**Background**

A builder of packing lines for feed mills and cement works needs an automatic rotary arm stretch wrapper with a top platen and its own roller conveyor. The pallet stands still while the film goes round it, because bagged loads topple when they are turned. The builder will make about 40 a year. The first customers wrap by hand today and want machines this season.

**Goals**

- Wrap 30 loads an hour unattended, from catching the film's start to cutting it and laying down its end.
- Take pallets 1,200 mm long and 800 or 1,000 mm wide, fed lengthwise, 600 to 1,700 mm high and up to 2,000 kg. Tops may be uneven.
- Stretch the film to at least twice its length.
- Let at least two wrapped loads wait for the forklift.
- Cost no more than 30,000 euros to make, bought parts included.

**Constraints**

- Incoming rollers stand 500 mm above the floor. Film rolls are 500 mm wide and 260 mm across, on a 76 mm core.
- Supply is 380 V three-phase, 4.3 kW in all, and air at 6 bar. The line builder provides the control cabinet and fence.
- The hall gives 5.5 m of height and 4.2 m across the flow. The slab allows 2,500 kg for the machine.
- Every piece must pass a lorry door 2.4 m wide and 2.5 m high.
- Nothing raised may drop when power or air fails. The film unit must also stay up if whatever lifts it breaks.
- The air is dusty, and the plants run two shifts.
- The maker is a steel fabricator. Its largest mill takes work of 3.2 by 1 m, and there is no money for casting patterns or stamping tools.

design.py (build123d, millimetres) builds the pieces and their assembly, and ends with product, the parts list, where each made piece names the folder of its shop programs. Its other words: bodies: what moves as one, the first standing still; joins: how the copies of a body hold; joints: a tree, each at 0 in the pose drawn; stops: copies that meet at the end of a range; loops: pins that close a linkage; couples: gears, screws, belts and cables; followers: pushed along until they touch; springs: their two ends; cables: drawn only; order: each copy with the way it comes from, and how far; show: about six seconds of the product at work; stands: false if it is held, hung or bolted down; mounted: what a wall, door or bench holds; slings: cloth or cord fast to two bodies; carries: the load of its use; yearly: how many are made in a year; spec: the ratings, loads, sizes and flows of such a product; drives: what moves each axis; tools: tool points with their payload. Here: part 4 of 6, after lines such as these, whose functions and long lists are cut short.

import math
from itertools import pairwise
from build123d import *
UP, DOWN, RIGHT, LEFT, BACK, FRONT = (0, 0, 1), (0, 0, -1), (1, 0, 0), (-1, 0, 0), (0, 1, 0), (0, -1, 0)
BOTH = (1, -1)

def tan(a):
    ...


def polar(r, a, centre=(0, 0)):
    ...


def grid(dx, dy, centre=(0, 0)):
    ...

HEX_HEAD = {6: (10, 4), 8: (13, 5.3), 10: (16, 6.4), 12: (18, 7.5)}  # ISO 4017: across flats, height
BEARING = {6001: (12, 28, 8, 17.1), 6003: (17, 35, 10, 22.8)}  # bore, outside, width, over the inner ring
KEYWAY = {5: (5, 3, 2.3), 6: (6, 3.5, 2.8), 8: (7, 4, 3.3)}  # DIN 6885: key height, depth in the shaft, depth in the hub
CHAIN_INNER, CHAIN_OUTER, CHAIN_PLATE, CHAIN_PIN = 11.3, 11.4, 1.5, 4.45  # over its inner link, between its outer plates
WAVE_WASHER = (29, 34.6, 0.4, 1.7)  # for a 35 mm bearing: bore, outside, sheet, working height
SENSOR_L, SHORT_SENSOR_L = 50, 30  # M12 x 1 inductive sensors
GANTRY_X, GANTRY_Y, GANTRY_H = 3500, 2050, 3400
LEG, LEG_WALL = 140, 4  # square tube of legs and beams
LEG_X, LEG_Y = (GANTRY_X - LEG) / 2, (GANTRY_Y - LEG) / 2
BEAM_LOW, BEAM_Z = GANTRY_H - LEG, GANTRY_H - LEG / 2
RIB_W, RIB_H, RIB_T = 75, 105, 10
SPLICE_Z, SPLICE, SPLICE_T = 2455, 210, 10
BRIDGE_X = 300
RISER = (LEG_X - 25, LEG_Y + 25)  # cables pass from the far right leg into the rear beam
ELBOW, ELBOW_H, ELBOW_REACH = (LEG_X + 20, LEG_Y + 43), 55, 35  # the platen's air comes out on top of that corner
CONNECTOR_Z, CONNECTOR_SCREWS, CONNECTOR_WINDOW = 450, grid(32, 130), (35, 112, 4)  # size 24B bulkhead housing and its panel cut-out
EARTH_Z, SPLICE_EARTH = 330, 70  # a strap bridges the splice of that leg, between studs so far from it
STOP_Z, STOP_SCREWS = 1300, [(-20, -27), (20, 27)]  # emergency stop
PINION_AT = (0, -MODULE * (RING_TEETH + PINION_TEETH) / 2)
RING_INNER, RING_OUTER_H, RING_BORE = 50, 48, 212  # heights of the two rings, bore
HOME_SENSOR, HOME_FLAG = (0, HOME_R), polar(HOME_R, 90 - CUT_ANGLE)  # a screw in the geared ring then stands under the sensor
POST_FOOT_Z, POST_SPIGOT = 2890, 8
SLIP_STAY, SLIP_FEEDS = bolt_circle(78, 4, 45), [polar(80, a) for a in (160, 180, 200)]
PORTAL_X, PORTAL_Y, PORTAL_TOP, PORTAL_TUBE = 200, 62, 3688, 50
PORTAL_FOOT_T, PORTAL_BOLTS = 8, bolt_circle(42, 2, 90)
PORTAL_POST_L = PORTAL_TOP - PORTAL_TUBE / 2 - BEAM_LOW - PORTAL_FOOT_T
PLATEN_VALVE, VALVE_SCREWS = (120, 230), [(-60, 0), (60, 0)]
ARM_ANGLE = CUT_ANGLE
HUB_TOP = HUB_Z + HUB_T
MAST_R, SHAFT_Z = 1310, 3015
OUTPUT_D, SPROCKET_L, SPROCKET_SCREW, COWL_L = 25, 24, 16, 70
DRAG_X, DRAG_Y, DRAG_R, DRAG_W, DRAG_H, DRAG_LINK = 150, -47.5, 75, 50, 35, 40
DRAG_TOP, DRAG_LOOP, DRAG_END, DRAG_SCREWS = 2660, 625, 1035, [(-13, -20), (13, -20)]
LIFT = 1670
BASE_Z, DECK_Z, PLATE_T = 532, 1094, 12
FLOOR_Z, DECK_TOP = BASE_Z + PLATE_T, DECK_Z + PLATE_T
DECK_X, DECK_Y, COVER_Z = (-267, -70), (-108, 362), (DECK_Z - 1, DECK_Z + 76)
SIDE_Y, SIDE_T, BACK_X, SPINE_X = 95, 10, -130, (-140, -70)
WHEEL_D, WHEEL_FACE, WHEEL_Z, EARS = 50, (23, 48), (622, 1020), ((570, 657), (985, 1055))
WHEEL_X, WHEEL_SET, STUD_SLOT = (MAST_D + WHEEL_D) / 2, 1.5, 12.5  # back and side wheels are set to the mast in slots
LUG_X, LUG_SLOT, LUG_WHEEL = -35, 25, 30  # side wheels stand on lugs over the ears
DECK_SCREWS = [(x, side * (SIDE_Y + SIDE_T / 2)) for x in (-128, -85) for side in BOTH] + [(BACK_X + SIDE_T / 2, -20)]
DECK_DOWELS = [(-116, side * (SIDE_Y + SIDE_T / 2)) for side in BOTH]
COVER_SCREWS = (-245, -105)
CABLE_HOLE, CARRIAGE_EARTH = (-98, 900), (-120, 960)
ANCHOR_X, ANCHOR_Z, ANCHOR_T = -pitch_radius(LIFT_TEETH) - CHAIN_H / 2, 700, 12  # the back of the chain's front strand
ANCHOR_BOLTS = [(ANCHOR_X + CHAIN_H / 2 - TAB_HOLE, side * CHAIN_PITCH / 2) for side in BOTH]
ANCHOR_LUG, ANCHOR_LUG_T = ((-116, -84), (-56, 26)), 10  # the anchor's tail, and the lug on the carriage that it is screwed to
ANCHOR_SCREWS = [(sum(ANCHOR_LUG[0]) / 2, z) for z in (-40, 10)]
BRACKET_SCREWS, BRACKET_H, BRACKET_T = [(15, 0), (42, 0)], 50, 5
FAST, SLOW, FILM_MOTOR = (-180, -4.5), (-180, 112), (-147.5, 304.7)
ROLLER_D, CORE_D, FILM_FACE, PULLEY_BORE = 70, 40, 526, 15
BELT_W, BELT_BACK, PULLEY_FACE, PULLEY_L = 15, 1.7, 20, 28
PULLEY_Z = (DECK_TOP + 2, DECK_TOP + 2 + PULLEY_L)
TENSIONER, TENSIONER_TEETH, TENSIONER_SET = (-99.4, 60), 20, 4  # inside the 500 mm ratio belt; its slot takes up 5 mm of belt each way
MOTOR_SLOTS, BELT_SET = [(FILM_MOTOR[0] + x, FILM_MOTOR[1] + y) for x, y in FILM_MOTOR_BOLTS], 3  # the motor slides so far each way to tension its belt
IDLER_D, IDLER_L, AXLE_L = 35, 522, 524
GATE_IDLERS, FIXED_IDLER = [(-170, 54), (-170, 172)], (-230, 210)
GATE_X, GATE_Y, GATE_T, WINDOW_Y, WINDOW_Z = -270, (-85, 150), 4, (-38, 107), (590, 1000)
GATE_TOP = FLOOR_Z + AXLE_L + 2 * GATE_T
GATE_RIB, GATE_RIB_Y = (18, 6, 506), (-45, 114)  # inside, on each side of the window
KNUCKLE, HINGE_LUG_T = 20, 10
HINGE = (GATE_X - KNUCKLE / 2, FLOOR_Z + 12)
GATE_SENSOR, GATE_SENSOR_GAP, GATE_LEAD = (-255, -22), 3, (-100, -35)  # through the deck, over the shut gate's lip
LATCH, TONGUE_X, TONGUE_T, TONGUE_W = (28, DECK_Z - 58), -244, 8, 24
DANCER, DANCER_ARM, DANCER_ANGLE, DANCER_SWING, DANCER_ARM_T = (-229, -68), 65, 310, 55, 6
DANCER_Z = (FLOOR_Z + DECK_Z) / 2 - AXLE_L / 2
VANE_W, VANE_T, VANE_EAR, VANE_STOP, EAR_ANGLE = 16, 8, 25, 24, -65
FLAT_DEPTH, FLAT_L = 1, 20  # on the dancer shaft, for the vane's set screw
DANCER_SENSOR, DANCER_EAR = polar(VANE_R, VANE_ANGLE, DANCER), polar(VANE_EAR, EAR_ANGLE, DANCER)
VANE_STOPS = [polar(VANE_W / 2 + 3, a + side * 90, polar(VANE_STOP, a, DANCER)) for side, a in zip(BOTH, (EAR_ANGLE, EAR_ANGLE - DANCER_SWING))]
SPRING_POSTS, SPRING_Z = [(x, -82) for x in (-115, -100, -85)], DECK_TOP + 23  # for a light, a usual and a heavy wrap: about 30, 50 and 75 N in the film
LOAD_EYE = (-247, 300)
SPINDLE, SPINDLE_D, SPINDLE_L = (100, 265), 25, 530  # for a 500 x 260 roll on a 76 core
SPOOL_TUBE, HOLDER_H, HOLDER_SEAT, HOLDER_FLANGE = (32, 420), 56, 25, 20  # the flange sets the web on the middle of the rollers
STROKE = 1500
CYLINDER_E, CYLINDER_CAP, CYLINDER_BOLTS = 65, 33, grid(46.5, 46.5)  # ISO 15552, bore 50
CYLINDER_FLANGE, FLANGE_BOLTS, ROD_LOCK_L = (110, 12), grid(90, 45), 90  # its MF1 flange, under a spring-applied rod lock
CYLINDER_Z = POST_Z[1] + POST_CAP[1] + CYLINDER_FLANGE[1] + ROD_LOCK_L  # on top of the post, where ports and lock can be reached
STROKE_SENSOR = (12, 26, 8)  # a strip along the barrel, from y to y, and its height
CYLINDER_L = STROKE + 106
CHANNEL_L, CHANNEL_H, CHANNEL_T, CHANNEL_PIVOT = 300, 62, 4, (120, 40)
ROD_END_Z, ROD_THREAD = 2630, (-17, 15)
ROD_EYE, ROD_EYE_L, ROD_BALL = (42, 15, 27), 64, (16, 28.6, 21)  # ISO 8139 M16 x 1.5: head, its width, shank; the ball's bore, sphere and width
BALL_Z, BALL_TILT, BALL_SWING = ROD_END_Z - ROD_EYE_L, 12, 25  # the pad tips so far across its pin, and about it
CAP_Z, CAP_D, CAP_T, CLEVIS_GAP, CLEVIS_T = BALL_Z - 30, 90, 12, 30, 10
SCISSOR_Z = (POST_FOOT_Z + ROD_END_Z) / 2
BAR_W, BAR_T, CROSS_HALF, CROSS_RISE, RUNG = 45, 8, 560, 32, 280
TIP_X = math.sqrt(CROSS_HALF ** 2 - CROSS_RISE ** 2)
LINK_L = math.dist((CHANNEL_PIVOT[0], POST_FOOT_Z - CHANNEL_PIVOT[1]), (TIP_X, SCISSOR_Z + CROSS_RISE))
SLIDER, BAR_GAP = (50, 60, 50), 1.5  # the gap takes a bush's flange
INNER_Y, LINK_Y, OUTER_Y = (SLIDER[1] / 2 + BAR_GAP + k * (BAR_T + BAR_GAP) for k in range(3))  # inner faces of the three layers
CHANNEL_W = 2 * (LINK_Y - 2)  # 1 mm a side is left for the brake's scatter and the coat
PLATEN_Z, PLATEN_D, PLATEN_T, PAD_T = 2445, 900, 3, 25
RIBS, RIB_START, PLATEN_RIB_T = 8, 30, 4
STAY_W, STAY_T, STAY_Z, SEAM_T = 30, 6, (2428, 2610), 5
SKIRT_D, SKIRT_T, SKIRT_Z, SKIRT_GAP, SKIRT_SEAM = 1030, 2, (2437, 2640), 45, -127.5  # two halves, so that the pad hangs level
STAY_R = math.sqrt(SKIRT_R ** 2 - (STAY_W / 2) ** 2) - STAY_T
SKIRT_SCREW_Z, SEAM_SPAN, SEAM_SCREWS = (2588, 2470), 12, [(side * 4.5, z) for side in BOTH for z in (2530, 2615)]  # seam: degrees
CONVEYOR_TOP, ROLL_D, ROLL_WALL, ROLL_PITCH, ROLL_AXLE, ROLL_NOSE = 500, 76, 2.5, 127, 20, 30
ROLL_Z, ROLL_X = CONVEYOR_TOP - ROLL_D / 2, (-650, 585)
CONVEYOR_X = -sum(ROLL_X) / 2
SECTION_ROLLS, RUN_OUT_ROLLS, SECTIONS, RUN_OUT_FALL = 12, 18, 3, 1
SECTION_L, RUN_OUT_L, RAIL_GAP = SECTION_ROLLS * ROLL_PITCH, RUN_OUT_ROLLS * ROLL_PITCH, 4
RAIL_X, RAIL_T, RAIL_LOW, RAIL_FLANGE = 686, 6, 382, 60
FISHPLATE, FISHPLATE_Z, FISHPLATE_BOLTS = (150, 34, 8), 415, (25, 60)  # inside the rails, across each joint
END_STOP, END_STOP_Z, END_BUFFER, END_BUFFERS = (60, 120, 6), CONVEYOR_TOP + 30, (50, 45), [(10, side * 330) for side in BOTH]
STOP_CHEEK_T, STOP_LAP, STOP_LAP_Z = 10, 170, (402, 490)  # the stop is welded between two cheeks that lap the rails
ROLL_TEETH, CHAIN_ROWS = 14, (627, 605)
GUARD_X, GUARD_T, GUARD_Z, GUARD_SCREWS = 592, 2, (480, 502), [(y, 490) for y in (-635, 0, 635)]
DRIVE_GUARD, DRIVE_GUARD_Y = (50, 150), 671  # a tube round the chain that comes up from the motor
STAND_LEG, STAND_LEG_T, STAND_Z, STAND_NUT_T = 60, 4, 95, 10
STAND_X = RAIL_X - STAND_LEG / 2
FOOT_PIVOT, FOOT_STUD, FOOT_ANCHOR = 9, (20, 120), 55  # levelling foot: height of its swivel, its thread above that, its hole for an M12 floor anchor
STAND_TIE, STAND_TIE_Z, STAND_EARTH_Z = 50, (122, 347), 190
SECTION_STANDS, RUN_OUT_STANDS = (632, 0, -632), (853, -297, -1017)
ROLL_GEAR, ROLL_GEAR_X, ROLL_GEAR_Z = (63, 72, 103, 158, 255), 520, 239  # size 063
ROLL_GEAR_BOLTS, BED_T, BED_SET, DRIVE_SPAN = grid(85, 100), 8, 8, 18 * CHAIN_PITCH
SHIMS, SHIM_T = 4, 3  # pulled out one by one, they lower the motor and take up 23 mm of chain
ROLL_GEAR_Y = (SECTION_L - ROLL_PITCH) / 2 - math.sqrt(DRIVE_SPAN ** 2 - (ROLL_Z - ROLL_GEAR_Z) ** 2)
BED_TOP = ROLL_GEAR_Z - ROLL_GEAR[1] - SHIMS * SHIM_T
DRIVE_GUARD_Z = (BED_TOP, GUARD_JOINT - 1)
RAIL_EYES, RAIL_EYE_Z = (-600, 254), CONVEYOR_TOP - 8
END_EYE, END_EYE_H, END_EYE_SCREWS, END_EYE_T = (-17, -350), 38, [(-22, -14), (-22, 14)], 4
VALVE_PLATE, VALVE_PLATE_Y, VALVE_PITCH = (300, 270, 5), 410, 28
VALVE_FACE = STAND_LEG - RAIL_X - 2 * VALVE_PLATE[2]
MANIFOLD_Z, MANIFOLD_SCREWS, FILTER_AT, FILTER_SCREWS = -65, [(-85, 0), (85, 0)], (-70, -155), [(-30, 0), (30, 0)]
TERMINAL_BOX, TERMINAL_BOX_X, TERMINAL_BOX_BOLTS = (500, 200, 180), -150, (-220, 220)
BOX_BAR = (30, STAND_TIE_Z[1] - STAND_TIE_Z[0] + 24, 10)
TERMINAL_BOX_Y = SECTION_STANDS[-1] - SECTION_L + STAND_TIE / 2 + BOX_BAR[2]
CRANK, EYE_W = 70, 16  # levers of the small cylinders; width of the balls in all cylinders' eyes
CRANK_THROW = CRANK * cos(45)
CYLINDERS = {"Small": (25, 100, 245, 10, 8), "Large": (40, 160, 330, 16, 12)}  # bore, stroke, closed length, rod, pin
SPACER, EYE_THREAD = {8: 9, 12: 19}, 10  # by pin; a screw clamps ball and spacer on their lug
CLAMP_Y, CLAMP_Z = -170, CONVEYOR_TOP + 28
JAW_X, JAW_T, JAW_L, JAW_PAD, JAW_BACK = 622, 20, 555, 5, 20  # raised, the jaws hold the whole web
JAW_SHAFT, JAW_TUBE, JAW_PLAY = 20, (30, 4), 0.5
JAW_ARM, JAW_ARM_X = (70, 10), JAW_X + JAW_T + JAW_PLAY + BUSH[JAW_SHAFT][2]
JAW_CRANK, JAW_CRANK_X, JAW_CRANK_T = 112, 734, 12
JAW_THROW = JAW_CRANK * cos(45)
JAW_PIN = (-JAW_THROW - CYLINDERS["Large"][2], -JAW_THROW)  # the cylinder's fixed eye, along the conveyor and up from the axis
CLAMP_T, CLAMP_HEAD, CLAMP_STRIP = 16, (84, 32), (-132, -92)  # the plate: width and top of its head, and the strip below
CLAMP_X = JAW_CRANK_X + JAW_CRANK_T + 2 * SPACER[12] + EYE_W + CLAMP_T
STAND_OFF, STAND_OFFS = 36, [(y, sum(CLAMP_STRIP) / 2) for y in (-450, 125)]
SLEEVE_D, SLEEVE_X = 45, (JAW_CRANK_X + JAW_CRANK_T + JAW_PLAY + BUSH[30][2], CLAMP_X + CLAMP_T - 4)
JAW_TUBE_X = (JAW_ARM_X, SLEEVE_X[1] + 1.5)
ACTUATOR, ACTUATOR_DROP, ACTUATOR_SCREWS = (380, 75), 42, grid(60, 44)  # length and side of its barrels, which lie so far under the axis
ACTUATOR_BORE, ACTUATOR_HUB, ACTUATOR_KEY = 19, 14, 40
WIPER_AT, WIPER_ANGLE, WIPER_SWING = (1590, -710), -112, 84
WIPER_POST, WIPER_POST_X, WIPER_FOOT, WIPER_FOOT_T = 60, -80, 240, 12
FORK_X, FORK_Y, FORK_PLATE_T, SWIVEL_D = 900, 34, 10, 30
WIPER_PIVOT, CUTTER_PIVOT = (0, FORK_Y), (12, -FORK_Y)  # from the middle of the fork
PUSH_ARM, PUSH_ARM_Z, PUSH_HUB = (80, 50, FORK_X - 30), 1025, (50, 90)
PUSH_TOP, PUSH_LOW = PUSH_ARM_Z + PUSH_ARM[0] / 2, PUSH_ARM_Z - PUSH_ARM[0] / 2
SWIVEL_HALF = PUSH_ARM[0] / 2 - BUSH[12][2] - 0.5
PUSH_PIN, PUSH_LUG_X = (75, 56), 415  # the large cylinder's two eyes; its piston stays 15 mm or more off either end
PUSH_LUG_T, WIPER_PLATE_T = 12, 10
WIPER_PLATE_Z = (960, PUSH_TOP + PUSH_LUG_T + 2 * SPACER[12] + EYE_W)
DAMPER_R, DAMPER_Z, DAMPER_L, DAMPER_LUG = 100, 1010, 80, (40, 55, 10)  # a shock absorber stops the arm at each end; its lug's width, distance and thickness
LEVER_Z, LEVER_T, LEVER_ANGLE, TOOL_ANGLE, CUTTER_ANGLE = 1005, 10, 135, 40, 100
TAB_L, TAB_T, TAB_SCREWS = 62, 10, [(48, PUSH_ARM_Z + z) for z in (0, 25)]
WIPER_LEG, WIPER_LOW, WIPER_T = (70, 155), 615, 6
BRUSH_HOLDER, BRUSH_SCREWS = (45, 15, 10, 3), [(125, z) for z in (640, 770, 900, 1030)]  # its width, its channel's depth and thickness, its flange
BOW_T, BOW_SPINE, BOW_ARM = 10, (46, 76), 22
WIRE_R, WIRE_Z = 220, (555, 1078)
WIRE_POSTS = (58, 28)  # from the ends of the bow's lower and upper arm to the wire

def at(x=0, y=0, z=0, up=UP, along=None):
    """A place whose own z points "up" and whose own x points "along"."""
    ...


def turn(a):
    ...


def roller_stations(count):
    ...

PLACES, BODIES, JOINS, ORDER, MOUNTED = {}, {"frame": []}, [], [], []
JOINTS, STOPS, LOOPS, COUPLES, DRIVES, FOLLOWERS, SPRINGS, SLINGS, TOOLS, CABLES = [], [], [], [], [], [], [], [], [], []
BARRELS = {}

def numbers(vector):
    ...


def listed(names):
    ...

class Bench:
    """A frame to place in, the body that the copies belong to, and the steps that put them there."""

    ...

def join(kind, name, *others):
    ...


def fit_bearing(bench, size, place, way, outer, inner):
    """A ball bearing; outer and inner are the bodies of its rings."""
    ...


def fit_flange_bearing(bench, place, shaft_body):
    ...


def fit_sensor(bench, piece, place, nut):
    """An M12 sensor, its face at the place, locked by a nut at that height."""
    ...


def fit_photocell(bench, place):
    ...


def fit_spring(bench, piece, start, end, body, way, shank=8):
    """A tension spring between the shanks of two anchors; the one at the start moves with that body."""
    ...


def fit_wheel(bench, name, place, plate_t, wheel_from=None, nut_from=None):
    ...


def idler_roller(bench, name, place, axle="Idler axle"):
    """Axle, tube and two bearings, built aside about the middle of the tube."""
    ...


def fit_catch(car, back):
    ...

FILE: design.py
def fit_carriage():
    arm = Bench(turn(ARM_ANGLE) * Pos(MAST_R, 0), "arm")
    arm.joint("lift", at(z=WHEEL_Z[0]), "slide", range=[0, LIFT])
    car = arm.aside(body="lift")
    middle = (FLOOR_Z + DECK_Z) / 2
    base = car.put("Carriage base", at(z=BASE_Z))
    back = car.put("Carriage back", at(BACK_X, 0, 0, RIGHT), way=UP, weld=base)
    sides = {j: car.put("Carriage side", at(0, j * (SIDE_Y + SIDE_T / 2) + SIDE_T / 2, 0, FRONT), way=(0, j, 0), weld=[base, back]) for j in BOTH}
    lugs = {(j, top): car.put("Wheel lug", at(LUG_X, j * (SIDE_Y + SIDE_T / 2), top, RIGHT), way=UP, travel=30, weld=sides[j]) for j in BOTH for _, top in EARS}
    seat = at(0, CHAIN_OUTER / 2 - ANCHOR_T, ANCHOR_Z, FRONT)
    car.put("Anchor lug", seat, way=RIGHT, weld=back)
    car.put("Earth stud", at(CARRIAGE_EARTH[0], SIDE_Y + SIDE_T, CARRIAGE_EARTH[1], BACK), weld=sides[1])
    hinge_lugs = car.put("Hinge lug", *[at(HINGE[0], y, HINGE[1], FRONT) for y in (GATE_Y[0] - 0.5, GATE_Y[1] + 0.5 + HINGE_LUG_T)], way=UP, weld=base)
    sill = car.put("Gate sill", at(HINGE[0] - 17, 0, (HINGE[1] + KNUCKLE / 2 + FLOOR_Z) / 2, BACK), way=UP, weld=base)
    fit_catch(car, back)
    for j, (x, y) in zip(BOTH, DECK_DOWELS):
        car.put("Dowel 5x20", at(x, y, DECK_Z - 10), press=sides[j])
    axles = list(enumerate(((j, z) for j in BOTH for z in WHEEL_Z), 1))
    for k, (j, z) in axles:
        fit_wheel(car, f"front wheel {k}", at(-WHEEL_X, j * SIDE_Y, z, (0, -j, 0)), SIDE_T, wheel_from=(200, 0, 0))

    cores = {}
    for name, (x, y) in (("fast roller", FAST), ("slow roller", SLOW)):
        roller = car.aside(Pos(x, y, middle), car.joint(name, at(x, y, middle)))
        cores[name] = roller.put("Roller core", at())
        roller.put("Roller cover", at(), travel=600, overmould=cores[name])
        for z, up in ((DECK_Z - WAVE_WASHER[3], UP), (FLOOR_Z, DOWN)):
            _, inner = fit_bearing(roller, 6003, at(z=z - middle, up=up), None, car.body, name)
            join("press", cores[name], inner)
        car.take(name, roller, UP, 30)
        car.put("Wave washer", at(x, y, DECK_Z + BEARING[6003][2] - WAVE_WASHER[3]), travel=80)  # the upper bearing floats under it
    car.take("fixed idler", idler_roller(car, "fixed idler", at(*FIXED_IDLER, middle), "Fixed idler axle"), UP, 30)
    car.put("Countersunk screw M5x25", at(*FIXED_IDLER, BASE_Z, DOWN))

    gate = car.aside(body=car.joint("gate", at(HINGE[0], 0, HINGE[1], FRONT), range=[0, 90], after={"latch": 90}, holds_by=["Torque hinge head-1", "Torque hinge sleeve-1"]))
    panel = gate.put("Gate", at())
    knuckle = gate.put("Gate knuckle", at(HINGE[0], 0, HINGE[1], BACK), way=LEFT, weld=panel)
    gate.put("Gate rib", *[at(GATE_X + GATE_T + GATE_RIB[0] / 2, y, (FLOOR_Z + GATE_TOP) / 2) for y in GATE_RIB_Y], way=RIGHT, weld=panel)
    for k, (x, y) in enumerate(GATE_IDLERS, 1):
        gate.take(f"gate idler {k}", idler_roller(gate, f"gate idler {k}", at(x, y, (FLOOR_Z + GATE_TOP) / 2)), RIGHT, 60)
    gate.put("Countersunk screw M5x16", *[at(x, y, z, up) for x, y in GATE_IDLERS for z, up in ((FLOOR_Z, DOWN), (GATE_TOP, UP))])
    latch = at(GATE_X, *LATCH, LEFT, FRONT)
    lock = gate.unit(latch, {"Latch body": None, "Latch knob": "latch"})
    gate.joint("latch", at(GATE_X, *LATCH, RIGHT), range=[0, 90], holds_by=lock)
    STOPS.extend([{"joint": "gate", "at": 0, "between": [panel, base]}, {"joint": "gate", "at": 90, "between": [panel, sill]}])
    gate.put("Latch tongue", at(TONGUE_X, *LATCH, RIGHT), travel=TONGUE_T + 2, body="latch")
    gate.put("Button screw M5x12", at(TONGUE_X + TONGUE_T, *LATCH, RIGHT), body="latch")
    car.take("gate", gate, UP, 560)
    for j, y, lug in zip((-1, 1), GATE_Y, hinge_lugs):
        head, sleeve = car.unit(at(HINGE[0], y + j / 2, HINGE[1], (0, j, 0)), {"Torque hinge head": None, "Torque hinge sleeve": "gate"}, travel=70)
        join("press", head, lug)
        join("press", sleeve, knuckle)

    car.put("Bush 12x9", at(*DANCER, FLOOR_Z), press=base)
    dancer = car.aside(Pos(*DANCER), car.joint("dancer", at(*DANCER, middle), range=[-DANCER_SWING, 0]))
    pivot = dancer.put("Dancer shaft", turn(180))
    swung = dancer.on(turn(DANCER_ANGLE))
    swung.put("Dancer arm", at(z=DANCER_Z, up=DOWN), at(z=DANCER_Z + AXLE_L), weld=pivot)
    swung.take("dancer roller", idler_roller(swung, "dancer roller", at(DANCER_ARM, 0, middle)), RIGHT, 60)
    swung.put("Countersunk screw M5x16", at(DANCER_ARM, 0, DANCER_Z - DANCER_ARM_T, DOWN), at(DANCER_ARM, 0, DANCER_Z + AXLE_L + DANCER_ARM_T))
    car.take("dancer", dancer, UP, 30)

    top = car.aside()
    deck = top.put("Carriage deck", at(z=DECK_Z))
    top.put("Bush 12x9", at(*DANCER, DECK_Z, DOWN), press=deck)
    pins = top.put("Dowel 6x20", *[at(x, y, DECK_Z + 2) for x, y in VANE_STOPS], press=deck)
    fit_sensor(top, "Dancer sensor", at(*DANCER_SENSOR, DECK_TOP + 0.5, DOWN), PLATE_T + 0.5)
    fit_photocell(top, at(*LOAD_EYE, DECK_Z, DOWN, FRONT))
    stud, wheel = at(*TENSIONER, DECK_TOP), at(*TENSIONER, PULLEY_Z[1])
    tensioner = top.copy("Belt idler", wheel, top.joint("belt tensioner", wheel))
    top.steps.append({"put": [top.copy("Belt idler stud", stud), tensioner], **top.approach(stud, UP, 27)})
    top.put("Nut M12", at(*TENSIONER, DECK_Z, DOWN), travel=17)
    car.take("deck", top, UP, 80)
    fit_sensor(car, "Gate sensor", at(*GATE_SENSOR, GATE_TOP + GATE_SENSOR_GAP), DECK_TOP - GATE_TOP - GATE_SENSOR_GAP)
    car.put("Countersunk screw M6x25", *[at(x, y, DECK_TOP) for x, y in DECK_SCREWS])
    car.put("Countersunk screw M5x25", at(*FIXED_IDLER, DECK_TOP))
    dancer = car.on(Pos(*DANCER, PULLEY_Z[0]), "dancer")
    vane = dancer.put("Dancer vane", at())
    dancer.put("Set screw M5x10", at(FLAT_DEPTH - 16, 0, VANE_T / 2, LEFT))
    car.put("Spring anchor", at(*DANCER_EAR, PULLEY_Z[0] + VANE_T), body="dancer")
    car.put("Spring anchor", at(*SPRING_POSTS[1], DECK_TOP))
    fit_spring(car, "Dancer spring", (*DANCER_EAR, SPRING_Z), (*SPRING_POSTS[1], SPRING_Z), "dancer", UP)
    STOPS.extend({"joint": "dancer", "at": angle, "between": [vane, pin]} for angle, pin in zip((0, -DANCER_SWING), pins))

    def pulley(bench, name, place, bore, way=UP):
        wheel = bench.put(name, place, way=way)
        bench.put("Set screw M5x6", place * at(0, bore / 2 + 6, (PULLEY_FACE + PULLEY_L) / 2, BACK), travel=16)
        return wheel

    motor = car.aside(Pos(*FILM_MOTOR))
    case, shaft = motor.unit(at(z=DECK_Z), {"Film motor": None, "Film motor shaft": motor.joint("film motor", at(z=DECK_Z))})
    driver = pulley(motor.on(body="film motor"), "Motor pulley", at(z=PULLEY_Z[0] + PULLEY_FACE, up=DOWN), 14)
    car.take("film motor", motor, DOWN, 50)
    car.put("Button screw M6x20", *[at(x, y, DECK_TOP) for x, y in MOTOR_SLOTS])
    fast, slow = car.on(Pos(*FAST), "fast roller"), car.on(Pos(*SLOW), "slow roller")
    for roller in (fast, slow):
        roller.put("Key 5x50", at(PULLEY_BORE / 2 - KEYWAY[5][1], 0, PULLEY_Z[1]), way=RIGHT, travel=8)
    driven = pulley(fast, "Large pulley", at(z=PULLEY_Z[0]), PULLEY_BORE)
    small = pulley(fast, "Small pulley", at(z=PULLEY_Z[1]), PULLEY_BORE)
    large = pulley(slow, "Large pulley", at(z=PULLEY_Z[1]), PULLEY_BORE)
    belts = [car.wind(name, at(z=z + PULLEY_FACE / 2)) for name, z in zip(("Motor belt", "Ratio belt"), PULLEY_Z)]
    COUPLES.append({"follows": "film motor", "drive": "fast roller", "between": [driver, driven], "belt": belts[0]})
    COUPLES.append({"follows": "slow roller", "drive": "fast roller", "between": [large, small], "belt": belts[1]})
    COUPLES.append({"follows": "belt tensioner", "drive": "fast roller", "between": [tensioner, small], "belt": belts[1]})
    DRIVES.append({"joint": "fast roller", "by": [case, shaft], "rated": 7.4, "peak": 15, "speed": 2740})  # 0.37 kW through 60:20
    car.put("Carriage cover", at(), travel=90)
    car.put("Button screw M5x12", *[at(x, y + 2 * j, DECK_Z + PLATE_T / 2, (0, j, 0)) for x in COVER_SCREWS for j, y in zip((-1, 1), DECK_Y)])
    for j in BOTH:
        car.put("Grommet 30x10", at(CABLE_HOLE[0], j * (SIDE_Y + SIDE_T), CABLE_HOLE[1], (0, j, 0)), travel=20, snap=sides[j])

    # With the tensioner slack, the chain's ends are drawn out of the slot, closed by the link, screwed to the anchor and laid back; the carriage follows.
    # For service the carriage is propped, the anchor unscrewed through its side and run down into the open.
    arm.wind("Lift chain", at(0, 0, SHAFT_Z, BACK, DOWN))
    link = arm.aside(at(0, 0, ANCHOR_Z, FRONT), "lift")
    link.put("Chain anchor", at(z=-CHAIN_OUTER / 2))
    anchor = link.put("Chain attachment", at(), way=RIGHT)
    link.put("Cap screw M4x20", *[at(x, z, CHAIN_OUTER / 2 + CHAIN_PLATE) for x, z in ANCHOR_BOLTS])
    link.put("Nut M4", *[at(x, z, -CHAIN_OUTER / 2 - CHAIN_PLATE, DOWN) for x, z in ANCHOR_BOLTS], travel=10)
    arm.take("chain anchor", link, LEFT, 80)
    arm.take("carriage", car, LEFT, 260, (0, 2000, 0))
    car = arm.on(body="lift")
    car.put("Cap screw M10x20", *[seat * at(x, z, ANCHOR_LUG_T) for x, z in ANCHOR_SCREWS], travel=120)
    for k, (j, top) in enumerate(lugs, 1):
        fit_wheel(car, f"side wheel {k}", at(LUG_X + SIDE_T, j * (SIDE_Y + SIDE_T / 2), top + LUG_WHEEL, RIGHT), SIDE_T, nut_from=(0, 80 * j, 0))
    for k, (j, z) in axles:
        fit_wheel(car, f"back wheel {k}", at(WHEEL_X, j * SIDE_Y, z, (0, -j, 0)), SIDE_T, wheel_from=(200, 0, 0))
    bracket = at(z=DRAG_END - BRACKET_H / 2)
    car.put("Drag chain bracket", bracket, way=FRONT)
    car.put("Hex screw M6x12", *[bracket * at(x, -SIDE_Y - SIDE_T - BRACKET_T, z, FRONT) for x, z in BRACKET_SCREWS])
    drag = arm.wind("Drag chain", at(DRAG_X, DRAG_Y - DRAG_R, DRAG_LOOP))
    for bench, j, top in ((arm, 1, DRAG_TOP), (car, -1, DRAG_END)):
        bench.put("Button screw M5x8", *[at(DRAG_X + x, DRAG_Y - DRAG_R + j * (DRAG_R + DRAG_H / 2 - 1.5), top + z, (0, -j, 0)) for x, z in DRAG_SCREWS], travel=45)
    SLINGS.append([drag, "arm", "lift"])
    COUPLES.append({"follows": "lift shaft", "drive": "lift", "between": [anchor, "Lift sprocket-1"], "belt": "Lift chain-1"})
    STOPS.extend([{"joint": "lift", "at": 0, "between": [sides[1], "Buffer-1"]}, {"joint": "lift", "at": LIFT, "between": [lugs[1, EARS[1][1]], "Buffer-3"]}])

    car.put("Film spindle", at(*SPINDLE, FLOOR_Z))
    car.put("Countersunk screw M10x30", at(*SPINDLE, BASE_Z, DOWN))
    spool = car.aside(Pos(*SPINDLE, FLOOR_Z), car.joint("spool", at(*SPINDLE, FLOOR_Z), lifts_off=True))
    holder = spool.put("Lower core holder", at())
    pipe = spool.put("Spool tube", at(z=HOLDER_H - HOLDER_SEAT), press=holder)
    spool.put("Upper core holder", at(z=HOLDER_H - 2 * HOLDER_SEAT + SPOOL_TUBE[1]), press=pipe)
    car.take("spool", spool, UP, SPINDLE_L + 10)
    TOOLS.append({"on": holder, "at": car.point(*SPINDLE, middle), "payload_kg": 20})


def fit_platen():
    shop = Bench()
    shop.joint("platen", at(z=ROD_END_Z, up=DOWN), "slide", range=[0, STROKE])
    cylinder = shop.unit(at(z=CYLINDER_Z), {"Platen cylinder": None, "Platen rod": "platen"}, UP, 820)
    for x, y in FLANGE_BOLTS:
        shop.put("Cap screw M8x25", at(x, y, CYLINDER_Z - ROD_LOCK_L), then=(x, y, 0))
    # Bore 50 at 6 bar. Without air the rod lock holds 1400 N, against 630 N of weight; the down stroke is regulated, and works at 2 bar.
    DRIVES.append({"joint": "platen", "by": cylinder, "rated": 990, "peak": 1178, "speed": 150, "brake": True})
    portal = shop.aside(Pos(0, PORTAL_Y))
    beam = portal.put("Portal beam", at(0, 0, PORTAL_TOP - PORTAL_TUBE / 2, RIGHT, UP))
    for i in BOTH:
        post = portal.put("Portal post", at(i * PORTAL_X, 0, BEAM_LOW + PORTAL_FOOT_T + PORTAL_POST_L / 2, UP, (i, 0, 0)), way=DOWN, weld=beam)
        portal.put("Portal foot", at(i * PORTAL_X, 0, BEAM_LOW), way=DOWN, weld=post)
    portal.put("Cylinder yoke", at(0, -PORTAL_Y, PORTAL_TOP), weld=beam)
    shop.take("portal", portal, UP, CYLINDER_L + 200)
    shop.put("Hex screw M8x25", *[at(i * PORTAL_X, PORTAL_Y + y, BEAM_LOW + PORTAL_FOOT_T) for i in BOTH for _, y in PORTAL_BOLTS])
    shop.put("Platen valve", at(*PLATEN_VALVE, BEAM_LOW))
    shop.put("Cap screw M5x40", *[at(PLATEN_VALVE[0] + x, PLATEN_VALVE[1] + y, BEAM_LOW + 30) for x, y in VALVE_SCREWS])

    def channel(bench, piece, z, up):
        side = bench.aside(at(z=z, up=up))
        web = side.put(piece, at())
        side.put("Bush 12x9", *[at(i * CHANNEL_PIVOT[0], j * CHANNEL_W / 2, CHANNEL_PIVOT[1], (0, j, 0)) for i in BOTH for j in BOTH], press=web)
        bench.take(web.lower(), side, DOWN, 300 if up == DOWN else 80)

    channel(shop, "Scissor channel", POST_FOOT_Z, DOWN)
    shop.put("Cap screw M8x16", *[at(x, y, POST_FOOT_Z - CHANNEL_T, DOWN) for x, y in CYLINDER_BOLTS])
    slider = shop.aside(Pos(0, 0, SCISSOR_Z), shop.joint("slider", at(z=SCISSOR_Z, up=DOWN), "slide", range=[0, STROKE / 2]))
    guide = slider.put("Scissor slider", at())
    slider.put("Bush 20x21.5", *[at(z=k * SLIDER[2] / 2, up=(0, 0, k)) for k in BOTH], press=guide)
    shop.take("slider", slider, DOWN, 200)

    platen = shop.on(body="platen")
    platen.put("Thin nut M16x1.5", at(z=ROD_END_Z + CHANNEL_T), way=DOWN, travel=35)
    channel(platen, "Rod channel", ROD_END_Z, UP)
    platen.unit(at(z=BALL_Z), {"Rod eye": None, "Rod eye ball": "pad"}, DOWN, 25)
    # The pad hangs on a ball, so that it settles on an uneven load without bending the rod; its pin keeps it from turning with the film.
    pin = at(z=BALL_Z, up=RIGHT)
    tips = {"tilt": [-BALL_TILT, BALL_TILT], "lean": [-BALL_TILT, BALL_TILT], "turn": [-BALL_SWING, BALL_SWING]}
    pad = platen.aside(body=platen.joint("pad", pin, "ball", range=tips, after={"platen": 420}, holds_by="load"))
    plate = pad.put("Platen plate", at(z=PLATEN_Z))
    hub = pad.put("Platen hub", at(z=PLATEN_Z + PLATEN_T), weld=plate)
    cap = pad.put("Platen cap", at(z=CAP_Z - CAP_T), weld=hub)
    pad.put("Platen lug", *[at(i * CLEVIS_GAP / 2, 0, BALL_Z, (i, 0, 0), (0, i, 0)) for i in BOTH], way=UP, weld=cap)
    spokes = [turn(RIB_START + 360 * k / RIBS) for k in range(RIBS)]
    for spoke in spokes:
        rib = pad.put("Platen rib", spoke * at(0, PLATEN_RIB_T / 2, PLATEN_Z + PLATEN_T, FRONT), way=UP, weld=[plate, hub, cap])
        pad.put("Skirt stay", spoke * at(STAY_R, 0, STAY_Z[0], RIGHT), weld=rib)
    foam = pad.put("Platen pad", at(z=PLATEN_Z - PAD_T), way=DOWN, glue=plate)
    seams = [turn(SKIRT_SEAM + a) for a in (0, 180)]
    pad.put("Platen skirt", *[seam * at(z=SKIRT_Z[0]) for seam in seams], travel=220)
    pad.put("Button screw M6x10", *[spoke * at(SKIRT_D / 2, 0, z, RIGHT) for spoke in spokes for z in SKIRT_SCREW_Z])
    pad.put("Seam plate", *[seam * at(z=SKIRT_Z[0]) for seam in seams], travel=150)
    pad.put("Button screw M5x8", *[seam * turn(a) * at(SKIRT_D / 2, 0, z, RIGHT) for seam in seams for a, z in SEAM_SCREWS])
    platen.take("platen", pad, DOWN, 60)
    clevis, outside = platen.on(pin, pad.body), CLEVIS_GAP / 2 + CLEVIS_T
    clevis.put("Ball spacer", *[at(z=k * (ROD_BALL[2] / 2 + 0.05), up=(0, 0, k)) for k in BOTH], way=RIGHT, travel=40)
    clevis.put("Shoulder screw 16x50", at(z=-outside), travel=75, then=(400, 300, 0))
    clevis.put("Nut M12", at(z=-outside, up=DOWN), travel=22)
    TOOLS.append({"on": foam, "at": [0, 0, PLATEN_Z - PAD_T], "payload_kg": 0})

    def bar_frame(start, end):
        """x along the bar, z toward the viewer."""
        return at(start[0], 0, start[1], FRONT, (end[0] - start[0], 0, end[1] - start[1]))

    def bars(bench, piece, y, bushes, flange):
        """The front and the back bar of a layer, with bushes whose flanges lie outward (1) or inward (-1)."""
        for j in BOTH:
            layer = bench.aside(at(z=j * y, up=(0, 0, j)))
            bar = layer.put(piece, at())
            for x, side in zip(bushes, flange):
                layer.put("Bush 12x9", at(x, 0, BAR_T * (side > 0), (0, 0, side)), press=bar)
            bench.take(bar.lower(), layer, (0, 0, j), 40)

    def screws(bench, stations, y):
        bench.put("Button screw M8x20", *[at(x, 0, j * (y + BAR_T), (0, 0, j)) for x in stations for j in BOTH])

    crosses = {}
    for i, name in ((1, "inner cross"), (-1, "outer cross")):
        place = bar_frame((0, SCISSOR_Z), (i * TIP_X, SCISSOR_Z + CROSS_RISE))
        crosses[i] = shop.on(place, shop.joint(name, place, on="slider"))
    bars(crosses[1], "Inner cross bar", INNER_Y, (-CROSS_HALF, 0, CROSS_HALF), (1, -1, 1))
    crosses[1].put("Scissor rung", at(-RUNG), at(RUNG), way=BACK, travel=30)
    screws(crosses[1], (-RUNG, RUNG), INNER_Y)
    crosses[-1].put("Long scissor pin", at(-CROSS_HALF), at(CROSS_HALF))
    for k, level, base in ((1, "upper", "frame"), (-1, "lower", "platen")):
        for i, hand in ((1, "right"), (-1, "left")):
            place = bar_frame((i * CHANNEL_PIVOT[0], SCISSOR_Z + k * (POST_FOOT_Z - CHANNEL_PIVOT[1] - SCISSOR_Z)), (i * TIP_X, SCISSOR_Z + k * CROSS_RISE))
            link = shop.on(place, shop.joint(f"{level} {hand} link", place, on=base))
            pins = (0, LINK_L) if i == k else (0,)
            link.put("Short scissor pin", *[at(x) for x in pins], travel=100)
            bars(link, "Plain link" if i == k else "Bushed link", LINK_Y, () if i == k else (LINK_L,), (1,))
            screws(link, pins, LINK_Y)
            link.loop(link.body, crosses[i * k].body, at(LINK_L))
    bars(crosses[-1], "Outer cross bar", OUTER_Y, (0,), (1,))
    screws(crosses[-1], (-CROSS_HALF, CROSS_HALF), OUTER_Y)
    shop.put("Shoulder screw 12x30", *[at(0, j * SLIDER[1] / 2, SCISSOR_Z, (0, j, 0)) for j in BOTH], travel=50, body="slider")


def weld_frame(frame, rails, stands):
    """Two rails on pairs of legs; stands maps each pair's place to the heights of its ties. Gives the rails, and each pair's legs and ties."""
    right = frame.put(rails[0], at(RAIL_X, 0, ROLL_Z))
    pairs, middle = [], (STAND_Z + RAIL_LOW) / 2
    for y, heights in stands.items():
        legs = [frame.put("Stand leg", at(STAND_X, y, middle), way=DOWN, weld=right)]
        ties = listed(frame.put("Stand tie", *[at(0, y, z, RIGHT) for z in heights], way=LEFT, weld=legs))
        legs.append(frame.put("Stand leg", at(-STAND_X, y, middle, UP, LEFT), way=LEFT, weld=ties))
        for i, leg in zip(BOTH, legs):
            frame.put("Stand nut plate", at(i * STAND_X, y, STAND_Z, DOWN), weld=leg)
        pairs.append((legs, ties))
    left = frame.put(rails[1], at(-RAIL_X, 0, ROLL_Z, UP, LEFT), weld=[legs[1] for legs, _ in pairs])
    frame.put("Earth stud", at(STAND_LEG / 2 - STAND_X, y, STAND_EARTH_Z, RIGHT), weld=legs[1])
    return (right, left), pairs


def stand_up(section, name, frame, stands):
    """Screws the levelling feet into the painted frame, and sets it down."""
    for x, y in ((i * STAND_X, y) for y in stands for i in BOTH):
        frame.put("Thin nut M16", at(x, y, STAND_Z - STAND_NUT_T, DOWN))
        ball = (FOOT_PIVOT - frame.point(x, y, 0)[2]) / frame.way(UP)[2]
        stud = frame.copy("Foot stud", at(x, y, ball))
        MOUNTED.append(Bench().copy("Foot base", Pos(*frame.point(x, y, ball)[:2])))
        frame.steps.append({"put": [stud, MOUNTED[-1]], "from": frame.way(DOWN), "travel": 110})
    section.take(f"{name} frame", frame, UP, 40)


def bolt_joint(k):
    """Bolts the frame that has just been set down to the kth powered section."""
    joint = Bench(Pos(CONVEYOR_X, (0.5 - k) * SECTION_L, FISHPLATE_Z))
    for i in BOTH:
        joint.put("Fishplate", at(i * (RAIL_X - RAIL_T), 0, 0, (-i, 0, 0)), way=FRONT, travel=90, then=(0, 0, 150))
        joint.put("Hex screw M10x16", *[at(i * RAIL_X, j * y, 0, (i, 0, 0)) for j in BOTH for y in FISHPLATE_BOLTS])


def fit_rollers(section, name, count, kind):
    """Drops the rollers in between the rails; gives their joints and tubes."""
    tubes = {}
    for k, y in enumerate(roller_stations(count), 1):
        axis = at(0, y, ROLL_Z, RIGHT)
        roller = section.joint(f"{name} roller {k}", axis)
        _, tubes[roller] = section.unit(axis, {f"{kind} roller axle": None, f"{kind} roller": roller}, UP, 80)
    section.put("Hex screw M10x20", *[at(i * RAIL_X, y, ROLL_Z, (i, 0, 0)) for i in BOTH for y in roller_stations(count)])
    return tubes


def run_out_bench():
    return Bench(Pos(CONVEYOR_X, (0.5 - SECTIONS) * SECTION_L, CONVEYOR_TOP) * Rot(RUN_OUT_FALL, 0, 0) * Pos(0, -RUN_OUT_L / 2, -CONVEYOR_TOP))

def fit_conveyor():
    panel = at(VALVE_FACE, VALVE_PLATE_Y, RAIL_LOW, LEFT, FRONT)
    box = at(TERMINAL_BOX_X, TERMINAL_BOX_Y + SECTION_L, sum(STAND_TIE_Z) / 2, BACK)
    for k, name in enumerate(("wrap", "middle", "outfeed")):
        section = Bench(Pos(CONVEYOR_X, -k * SECTION_L))
        frame, stands = section.aside(), dict.fromkeys(SECTION_STANDS if name == "middle" else SECTION_STANDS[::2], STAND_TIE_Z)
        stands[SECTION_STANDS[0]] = STAND_TIE_Z[:1]
        rails, pairs = weld_frame(frame, ("Drive rail", "Sensor rail"), stands)
        legs, ties = pairs[0]
        bed = frame.put("Motor bed", at(ROLL_GEAR_X, ROLL_GEAR_Y, BED_TOP - BED_T), way=LEFT, weld=[*ties, legs[0]])
        frame.put("Drive guard", at(STAND_X - (STAND_LEG + DRIVE_GUARD[0]) / 2, DRIVE_GUARD_Y, sum(DRIVE_GUARD_Z) / 2), way=LEFT, weld=[bed, legs[0]])
        if name == "wrap":
            frame.put("Clamp stand-off", *[at(RAIL_X, CLAMP_Y + y, CLAMP_Z + z, RIGHT) for y, z in STAND_OFFS], weld=rails[0])
        if name == "middle":
            legs, ties = pairs[-1]
            frame.put("Valve plate", panel, way=DOWN, weld=rails[1])
            frame.put("Box bar", *[box * at(x, 0, -BOX_BAR[2]) for x in TERMINAL_BOX_BOLTS], weld=ties)
        stand_up(section, name, frame, stands)
        if k:
            bolt_joint(k)

        for n in range(SHIMS):
            section.put("Motor shim", at(ROLL_GEAR_X, ROLL_GEAR_Y, BED_TOP + n * SHIM_T), way=LEFT, travel=130)
        axis = at(ROLL_GEAR_X, ROLL_GEAR_Y, ROLL_GEAR_Z, RIGHT)
        drive = section.aside(axis, section.joint(f"{name} conveyor", axis))
        motor = drive.unit(at(), {"Conveyor motor": "frame", "Conveyor motor shaft": None})
        wheel = at(z=CHAIN_ROWS[1] - ROLL_GEAR_X, up=DOWN)
        leader, sprocket = drive.body, drive.put("Drive sprocket", wheel, way=UP)
        drive.put("Set screw M6x10", wheel * at(0, OUTPUT_D / 2 + 10, SPROCKET_SCREW, BACK))
        section.take(drive.body, drive, LEFT, 60, (0, 0, 400))
        section.put("Hex screw M8x30", *[at(ROLL_GEAR_X + x, ROLL_GEAR_Y + y, BED_TOP - BED_T, DOWN) for x, y in ROLL_GEAR_BOLTS])
        tubes = fit_rollers(section, name, SECTION_ROLLS, "Driven")
        for n, (y, (roller, head)) in enumerate(zip(roller_stations(SECTION_ROLLS), tubes.items())):
            if n:
                chain = section.wind("Roller chain", at(CHAIN_ROWS[(n - 1) % 2], y, ROLL_Z, RIGHT))
            else:
                chain = section.wind("Drive chain", at(CHAIN_ROWS[1], y, ROLL_Z, RIGHT, (0, ROLL_GEAR_Y - y, ROLL_GEAR_Z - ROLL_Z)))
            COUPLES.append({"follows": roller, "drive": leader, "between": [head, sprocket], "belt": chain})
            leader, sprocket = roller, head
        DRIVES.append({"joint": drive.body, "by": motor, "rated": 143, "peak": 260, "speed": 210})  # 0.75 kW through a 40:1 worm

        guard = section.on(Pos(RAIL_X, 0))
        if name == "outfeed":
            end_guard = guard.aside()
            end_guard.put("End chain guard", at())
            eye = end_guard.on(Pos(*END_EYE, GUARD_Z[1] + GUARD_T))
            eye.put("Eye bracket", at())
            eye.put("Button screw M5x12", *[at(x, y, END_EYE_T) for x, y in END_EYE_SCREWS])
            eye.put("Nut M5", *[at(x, y, -GUARD_T, DOWN) for x, y in END_EYE_SCREWS], travel=10)
            fit_photocell(eye, at(0, 0, END_EYE_H, RIGHT))
            guard.take("end guard", end_guard, UP, 130)
        else:
            guard.put("Chain guard", at(), travel=130)
        guard.put("Button screw M5x8", *[at(GUARD_T, y, z, RIGHT) for y, z in GUARD_SCREWS])
        for y in RAIL_EYES[:(1, 2, 0)[k]]:
            fit_photocell(section, at(-RAIL_X, y, RAIL_EYE_Z, LEFT, FRONT))

    middle = Bench(Pos(CONVEYOR_X, -SECTION_L))
    for piece, (y, z), screws, screw, seat in (("Valve manifold", (0, MANIFOLD_Z), MANIFOLD_SCREWS, "Cap screw M5x25", 20), ("Filter regulator", FILTER_AT, FILTER_SCREWS, "Button screw M5x8", 3)):
        middle.put(piece, panel * at(-y, z))
        middle.put(screw, *[panel * at(u - y, v + z, seat) for u, v in screws])
    middle.put("Terminal box", box)
    middle.put("Button screw M6x10", *[box * at(x, y, 1.5) for x, y in grid(2 * TERMINAL_BOX_BOLTS[1], STAND_TIE_Z[1] - STAND_TIE_Z[0])])

    run_out = run_out_bench()
    frame = run_out.aside()
    rails, _ = weld_frame(frame, ("Run-out rail", "Run-out rail"), dict.fromkeys(RUN_OUT_STANDS, STAND_TIE_Z))
    end = (RAIL_GAP - RUN_OUT_L) / 2
    stop = at(0, end - END_STOP[0] / 2, END_STOP_Z, RIGHT)
    cheeks = [frame.put("Stop cheek", at(i * (RAIL_X + STOP_CHEEK_T / 2) - STOP_CHEEK_T / 2, end, 0, RIGHT), way=(i, 0, 0), weld=side) for i, side in zip(BOTH, rails)]
    frame.put("End stop", stop, way=FRONT, weld=[*cheeks, *rails])
    stand_up(run_out, "run-out", frame, RUN_OUT_STANDS)
    bolt_joint(SECTIONS)
    fit_rollers(run_out, "run-out", RUN_OUT_ROLLS, "Gravity")
    run_out.put("End buffer", *[stop * at(END_STOP[0] / 2, u, v, RIGHT) for u, v in END_BUFFERS], travel=15)


def fit_cylinder(bench, name, word, rear, front, moved):
    """A cylinder whose ball eyes are screwed down on spacers. rear and front are the seats of those; moved is the body that it swings."""
    _, stroke, closed, _, pin = CYLINDERS[word]
    eyes = [seat * at(z=SPACER[pin] + EYE_W / 2) for seat in (rear, front)]
    span = eyes[1].position - eyes[0].position
    place, out = at(*eyes[0].position, tuple(span), tuple(eyes[0].z_axis.direction)), round(span.length - closed, 2)
    barrel = bench.joint(f"{name} barrel", eyes[0])
    rod = bench.joint(f"{name} rod", place, "slide", on=barrel, range=[0 - out, stroke - out])
    bench.loop(moved, rod, eyes[1])
    BARRELS[name] = bench.on(place, barrel)
    parts = [bench.copy(f"{word} cylinder", place, barrel), bench.copy(f"{word} cylinder rod", place * at(z=out), rod)]
    balls = [bench.copy(f"{word} cylinder ball", eye, body) for eye, body in zip(eyes, (None, moved))]
    bench.steps.append({"put": parts + balls, **bench.approach(place, tuple(-place.y_axis.direction if word == "Large" else place.x_axis.direction), 60)})
    for seat, body in ((rear, None), (front, moved)):
        bench.put("Large spacer" if word == "Large" else "Small spacer", seat, body=body, way=tuple(place.y_axis.direction), travel=25)
        bench.put(f"Cap screw M{pin}x{SPACER[pin] + EYE_W + EYE_THREAD}", seat * at(z=SPACER[pin] + EYE_W), body=body)
    return parts


def fit_clamp():
    shop = Bench(at(0, CLAMP_Y, CLAMP_Z, RIGHT))
    clamp, face = shop.aside(), CLAMP_X + CLAMP_T
    plate = clamp.put("Clamp plate", at(z=CLAMP_X))
    sleeve = clamp.put("Clamp sleeve", at(z=SLEEVE_X[0]), way=DOWN, weld=plate)
    clamp.put("Clamp bar", at(z=CLAMP_X - CLAMP_T), way=DOWN, weld=plate)
    clamp.put("Bush 30x16", *[at(z=x, up=up) for x, up in zip(SLEEVE_X, (DOWN, UP))], press=sleeve)

    rear = clamp.aside(body=clamp.joint("rear jaw", at(z=JAW_ARM_X), range=[0, 90]))
    pipe = rear.put("Jaw tube", at(z=JAW_ARM_X))
    rear.put("Jaw crank", at(z=JAW_CRANK_X) * turn(-135), travel=120, weld=pipe)
    arm = rear.put("Jaw arm", at(z=JAW_ARM_X), way=DOWN, weld=pipe)
    steel = rear.put("Rear jaw", at(z=JAW_ARM_X - JAW_T), way=DOWN, weld=arm)
    rear.put("Bush 20x21.5", *[at(z=x, up=up) for x, up in zip(JAW_TUBE_X, (DOWN, UP))], press=pipe)
    rear.put("Jaw pad", at(0, -JAW_PAD, JAW_ARM_X - JAW_T / 2, BACK), glue=steel)
    clamp.take("rear jaw", rear, DOWN, 100)
    parts = fit_cylinder(clamp, "rear jaw", "Large", at(*JAW_PIN, CLAMP_X - CLAMP_T, DOWN), at(-JAW_THROW, -JAW_THROW, JAW_CRANK_X + JAW_CRANK_T), rear.body)
    DRIVES.append({"joint": rear.body, "by": parts, "rated": 50, "peak": 60, "speed": 120})  # bore 40 at 6 bar on the crank

    # Raised, the rear jaw is the front jaw's stop. When it drops, the throttled front jaw follows at half its speed: the jaws part, and let the film's end go.
    front = clamp.aside(body=clamp.joint("front jaw", at(z=JAW_X, up=DOWN), range=[0, 180]))
    steel = front.put("Front jaw", at(z=JAW_X))
    front.put("Jaw shaft", at(z=JAW_X), weld=steel)
    front.put("Jaw pad", at(0, -JAW_PAD, JAW_X + JAW_T / 2, BACK, LEFT), glue=steel)
    clamp.take("front jaw", front, DOWN, 300)
    shaft = clamp.on(at(z=face), front.body)
    shaft.put("Key 6x40", at(ACTUATOR_BORE / 2 - KEYWAY[6][1], 0, JAW_PLAY + ACTUATOR[1] / 2), way=RIGHT, travel=10)
    parts = clamp.unit(at(z=face), {"Jaw actuator": None, "Jaw actuator pinion": front.body}, travel=100)
    clamp.put("Hex screw M8x30", *[at(x, y, CLAMP_X, DOWN) for x, y in ACTUATOR_SCREWS])
    shaft.put("Set screw M6x10", at(0, ACTUATOR_BORE / 2 + 10, ACTUATOR[1] + ACTUATOR_HUB / 2, BACK))
    DRIVES.append({"joint": front.body, "by": parts, "rated": 30, "peak": 36, "speed": 60})  # bore 63 at 6 bar; the heaviest wrap pulls the jaws open with 21 N m
    shop.take("film clamp", clamp, UP, 12, (0, 300, 0))
    shop.put("Hex screw M12x35", *[at(x, y, face) for x, y in STAND_OFFS])


def fit_wiper():
    shop = Bench(Pos(*WIPER_AT) * turn(WIPER_ANGLE))
    stand = shop.aside()
    foot = stand.put("Wiper foot", at(WIPER_POST_X))
    post = stand.put("Wiper post", at(WIPER_POST_X, 0, (WIPER_FOOT_T + WIPER_PLATE_Z[1]) / 2), weld=foot)
    stand.put("Wiper rib", *[Pos(WIPER_POST_X, 0) * turn(a) * at(WIPER_POST / 2, RIB_T / 2, WIPER_FOOT_T, FRONT) for a in range(0, 360, 90)], weld=[foot, post], way=UP)
    shelf = stand.put("Lower bearing plate", at(z=WIPER_PLATE_Z[0]), way=RIGHT, weld=post)
    dampers = [turn(a) * at(DAMPER_R, j * PUSH_ARM[1] / 2, DAMPER_Z, (0, j, 0), (-j, 0, 0)) for a, j in ((0, 1), (-WIPER_SWING, -1))]
    stand.put("Damper lug", *[face * at(z=DAMPER_LUG[1] - PUSH_ARM[1] / 2) for face in dampers], way=UP, weld=shelf)
    stand.put("Upper bearing plate", at(z=WIPER_PLATE_Z[1]), weld=post)
    shop.take("wiper stand", stand, UP, 40, (480, -360, 0))
    MOUNTED.append(foot)

    arm = shop.aside(body=shop.joint("push arm", at(z=PUSH_ARM_Z, up=DOWN), range=[0, WIPER_SWING]))
    hub = arm.put("Push hub", at(z=PUSH_ARM_Z))
    beam = arm.put("Push arm", at((PUSH_HUB[0] / 2 + PUSH_ARM[2]) / 2, 0, PUSH_ARM_Z, RIGHT, UP), weld=hub)
    arm.put("Push lug", at(PUSH_LUG_X, 0, PUSH_TOP), weld=beam)
    arm.put("Upper fork plate", at(FORK_X, 0, PUSH_TOP), weld=beam)
    arm.put("Lower fork plate", at(FORK_X, 0, PUSH_LOW - FORK_PLATE_T), way=DOWN, weld=beam)
    eyes = {j: (FORK_X + x - CRANK_THROW - CYLINDERS["Small"][2], FORK_X + x - CRANK_THROW) for j, (x, _) in zip(BOTH, (WIPER_PIVOT, CUTTER_PIVOT))}
    for j in BOTH:
        arm.put("Cylinder lug", at(eyes[j][0], 0, LEVER_Z, UP, (j, 0, 0)), way=(0, j, 0), weld=beam)
    for j, name, (x, y), angle in ((1, "wiper", WIPER_PIVOT, TOOL_ANGLE), (-1, "cutter", CUTTER_PIVOT, -CUTTER_ANGLE)):
        pivot = Pos(FORK_X + x, y)
        tool = arm.aside(pivot, arm.joint(name, pivot * at(z=PUSH_ARM_Z, up=(0, 0, -j)), range=[0, 90]))
        swivel = tool.put("Swivel", at(z=PUSH_ARM_Z))
        tool.put("Swivel lever", turn(j * LEVER_ANGLE) * at(z=LEVER_Z), way=DOWN, weld=swivel)
        out = tuple(Vector(*polar(1, angle)))
        face = turn(angle) * at(0, (TAB_T if j > 0 else BOW_T) / 2, 0, FRONT)
        tool.put("Wiper tab" if j > 0 else "Cutter bow", face, way=out, weld=swivel)
        tool.put("Bush 12x16", at(z=PUSH_ARM_Z + SWIVEL_HALF), at(z=PUSH_ARM_Z - SWIVEL_HALF, up=DOWN), press=swivel)
        if j > 0:
            face *= at(z=TAB_T)
            tool.put("Wiper plate", face)
            tool.put("Button screw M8x20", *[face * at(x, z, WIPER_T) for x, z in TAB_SCREWS])
            tool.put("Wiper brush", face, way=tuple(-face.z_axis.direction))
            tool.put("Button screw M6x10", *[face * at(x, z, -BRUSH_HOLDER[3], DOWN) for x, z in BRUSH_SCREWS])
        else:
            for piece, post, z in zip(("Wire tensioner", "Wire insulator"), WIRE_POSTS, WIRE_Z):
                tool.put(piece, face * at(WIRE_R - post, z, BOW_T / 2, RIGHT), travel=15)
        arm.take(name, tool, out, 80)
        arm.put("Shoulder screw 12x90", pivot * at(z=PUSH_LOW), travel=115)
        seats = [at(x, j * (FORK_Y + CRANK_THROW), LEVER_Z + LEVER_T) for x in eyes[j]]
        DRIVES.append({"joint": name, "by": fit_cylinder(arm, name, "Small", *seats, name), "rated": 12, "peak": 14.5, "speed": 90})
    shop.take("push arm", arm, RIGHT, 130)
    for z, up in ((WIPER_PLATE_Z[0], DOWN), (WIPER_PLATE_Z[1] + WIPER_PLATE_T, UP)):
        if up == UP:
            shop.put("Push shaft", at(z=PUSH_ARM_Z), travel=260, body=arm.body)
        fit_flange_bearing(shop, at(0, 0, z, up, BACK), arm.body)
    shop.put("Set screw M8x16", *[at(0, 26, PUSH_ARM_Z + z, BACK) for z in (-25, 25)], body=arm.body)
    for angle, face in zip((0, WIPER_SWING), dampers):
        STOPS.append({"joint": arm.body, "at": angle, "between": [beam, shop.put("Shock absorber", face, travel=50)]})
        shop.put("Thin nut M16x1.5", face * at(z=DAMPER_LUG[1] + DAMPER_LUG[2] - PUSH_ARM[1] / 2), travel=45)
    seats = at(*PUSH_PIN, WIPER_PLATE_Z[1], DOWN), at(PUSH_LUG_X, 0, PUSH_TOP + PUSH_LUG_T)
    DRIVES.append({"joint": arm.body, "by": fit_cylinder(shop, "push", "Large", *seats, arm.body), "rated": 42, "peak": 50, "speed": 60})  # bore 40 at 6 bar


POWER, SIGNAL, HOSE, EARTH = "black rubber", "#55565c plastic", "#d8dde2 plastic", "#9ab52a plastic"


def lay(d, finish, corners, bend=None):
    """A cable from corner to corner, bent at three diameters or more."""
    ways = [(b - a).normalized() for (_, a), (_, b) in pairwise(corners)]
    through = [(*corners[0], ways[0])]
    for (body, corner), a, b in zip(corners[1:], ways, ways[1:]):
        reach = max((bend or 3.3 * d) * tan(a.get_angle(b) / 2), d)
        through += [(body, corner - a * reach, a), (body, corner + b * reach, b)]
    through.append((*corners[-1], ways[-1]))
    CABLES.append({"d": d, "finish": finish, "through": [[body, [round(v, 1) for v in q], numbers(way)] for body, q, way in through]})


def lane(corners, *offset):
    """The corners of a cable that runs beside others, and starts at that offset from their middle."""
    offset, ways = Vector(*offset), [(b - a).normalized() for (_, a), (_, b) in pairwise(corners)]
    beside = []
    for (body, corner), a, b in zip(corners, ways[:1] + ways, ways + ways[-1:]):
        beside.append((body, corner + offset - a * offset.dot(a + b) / a.dot(a + b)))
        offset -= (a + b) * offset.dot(b) / (1 + a.dot(b))
    return beside


def wire_gantry():
    shop, outside, over = Bench(), LEG_Y + LEG / 2, GANTRY_H + 20
    riser = shop.via((LEG_X, outside, CONNECTOR_Z), (LEG_X, LEG_Y, CONNECTOR_Z), (LEG_X, LEG_Y, SPLICE_Z + 200), (*RISER, BEAM_LOW - 150), (*RISER, BEAM_Z),
                     (LEG_X - 300, LEG_Y, BEAM_Z), (BRIDGE_X, LEG_Y, BEAM_Z), (BRIDGE_X, LEG_Y, GANTRY_H + 65), (BRIDGE_X, LEG_Y - 250, over), (BRIDGE_X, 520, over))
    (x, y), motor_y, port_x = PLATEN_VALVE, PINION_AT[1], 45

    def to_slip_ring(k):
        feed = SLIP_FEEDS[k]
        return [(-95 - 15 * k, 330, over + 30), (-95 - 15 * k, feed[1] + 60, over + 30), (*feed, over - 30), (*feed, BEAM_LOW)]

    def to_arm_motor(u, v):
        return [(BRIDGE_X + u, -60, over), (BRIDGE_X - 30, v - 150, over + 70), (140, v - 160, BEAM_LOW + 355), (-110 - v, v - 160, BEAM_LOW + 365), (-110 - v, motor_y + 50, BEAM_LOW + 365)]

    for d, finish, (u, v), end in (
            (12, POWER, (-8, 9), to_arm_motor(-8, 0)), (6, SIGNAL, (0, -3.5), to_arm_motor(4, 14)),
            (10, POWER, (4, 12), to_slip_ring(2)), (8, POWER, (11, 5), to_slip_ring(1)), (7, SIGNAL, (-1, -12), to_slip_ring(0)),
            (5, SIGNAL, (-13, -2), [(150, 460, over - 10), (0, 300, BEAM_Z + 20), (*HOME_SENSOR, BEAM_Z + 20), (*HOME_SENSOR, HUB_TOP + RING_OUTER_H + HEX_HEAD[8][1] + 3 + SENSOR_L + 6)]),
            (7, SIGNAL, (-9, -8), [(200, 440, over - 10), (x - 12, y + 90, BEAM_LOW + 46), (x - 12, y + 15, BEAM_LOW + 46)])):
        lay(d, finish, lane(riser, u, 0, v) + shop.via(*end), 40)
    lay(8, HOSE, lane(riser, 8, 0, -7)[:4] + shop.via((RISER[0] + 8, RISER[1] + 7, BEAM_LOW + 25), (*ELBOW, GANTRY_H - 45), (*ELBOW, GANTRY_H - 10)))
    outlet, lying = GANTRY_H + ELBOW_H - 2, GANTRY_H + 4
    lay(8, HOSE, shop.via((ELBOW[0] - ELBOW_REACH, ELBOW[1], outlet), (ELBOW[0] - 70, ELBOW[1], outlet), (ELBOW[0] - 130, ELBOW[1], lying), (BRIDGE_X + 45, ELBOW[1], lying),
                          (BRIDGE_X + 45, y + 150, lying + 1), (x + 90, y + 150, lying + 4), (x + 25, y + 90, BEAM_LOW + 15), (x + 25, y + 25, BEAM_LOW + 15)))
    lay(6, SIGNAL, shop.via((LEG_X, outside, CONNECTOR_Z - 15), (LEG_X, outside - 25, CONNECTOR_Z - 15), (LEG_X - 40, outside - 25, CONNECTOR_Z - 15),
                            (LEG_X - 40, outside - 30, CONNECTOR_Z + 100), (LEG_X, outside - 30, STOP_Z - 100), (LEG_X, outside - 30, STOP_Z), (LEG_X, outside, STOP_Z)))
    lay(4, EARTH, shop.via((LEG_X, outside + 20, CONNECTOR_Z - 59), (LEG_X, outside + 20, CONNECTOR_Z - 75), (LEG_X, outside + 4, EARTH_Z + 25), (LEG_X, outside + 4, EARTH_Z + 6)))
    strap = [(LEG_X, outside + out, SPLICE_Z + z) for out, z in ((4, 6 - SPLICE_EARTH), (4, -45), (50, -25), (50, 25), (4, 45), (4, SPLICE_EARTH - 6))]
    lay(4, EARTH, shop.via(*strap))
    low, high, port_z = BEAM_LOW + 15, BEAM_LOW + 46, CYLINDER_Z + CYLINDER_CAP / 2
    for u, z, end in ((-12, port_z, 53), (36, CYLINDER_Z - ROD_LOCK_L / 2, 48)):  # to the rod end and to the lock
        lay(8, HOSE, shop.via((x + u, y - 25, low), (x + u, y - 70, low), (x + u, 60, z), (x + u, 0, z), (end, 0, z)))
    lay(8, HOSE, shop.via((x + 12, y - 25, low), (x + 12, y - 70, low), (x + 12, 110, over + 60), (port_x, 0, over + 100), (port_x, 0, CYLINDER_Z + CYLINDER_L - CYLINDER_CAP / 2 - 8)))
    strip = (CYLINDER_E + STROKE_SENSOR[2]) / 2, sum(STROKE_SENSOR[:2]) / 2
    lay(4, SIGNAL, shop.via((x - 36, y - 15, high), (x - 36, 80, high + 20), (*strip, CYLINDER_Z - 10), (*strip, CYLINDER_Z + CYLINDER_CAP)))
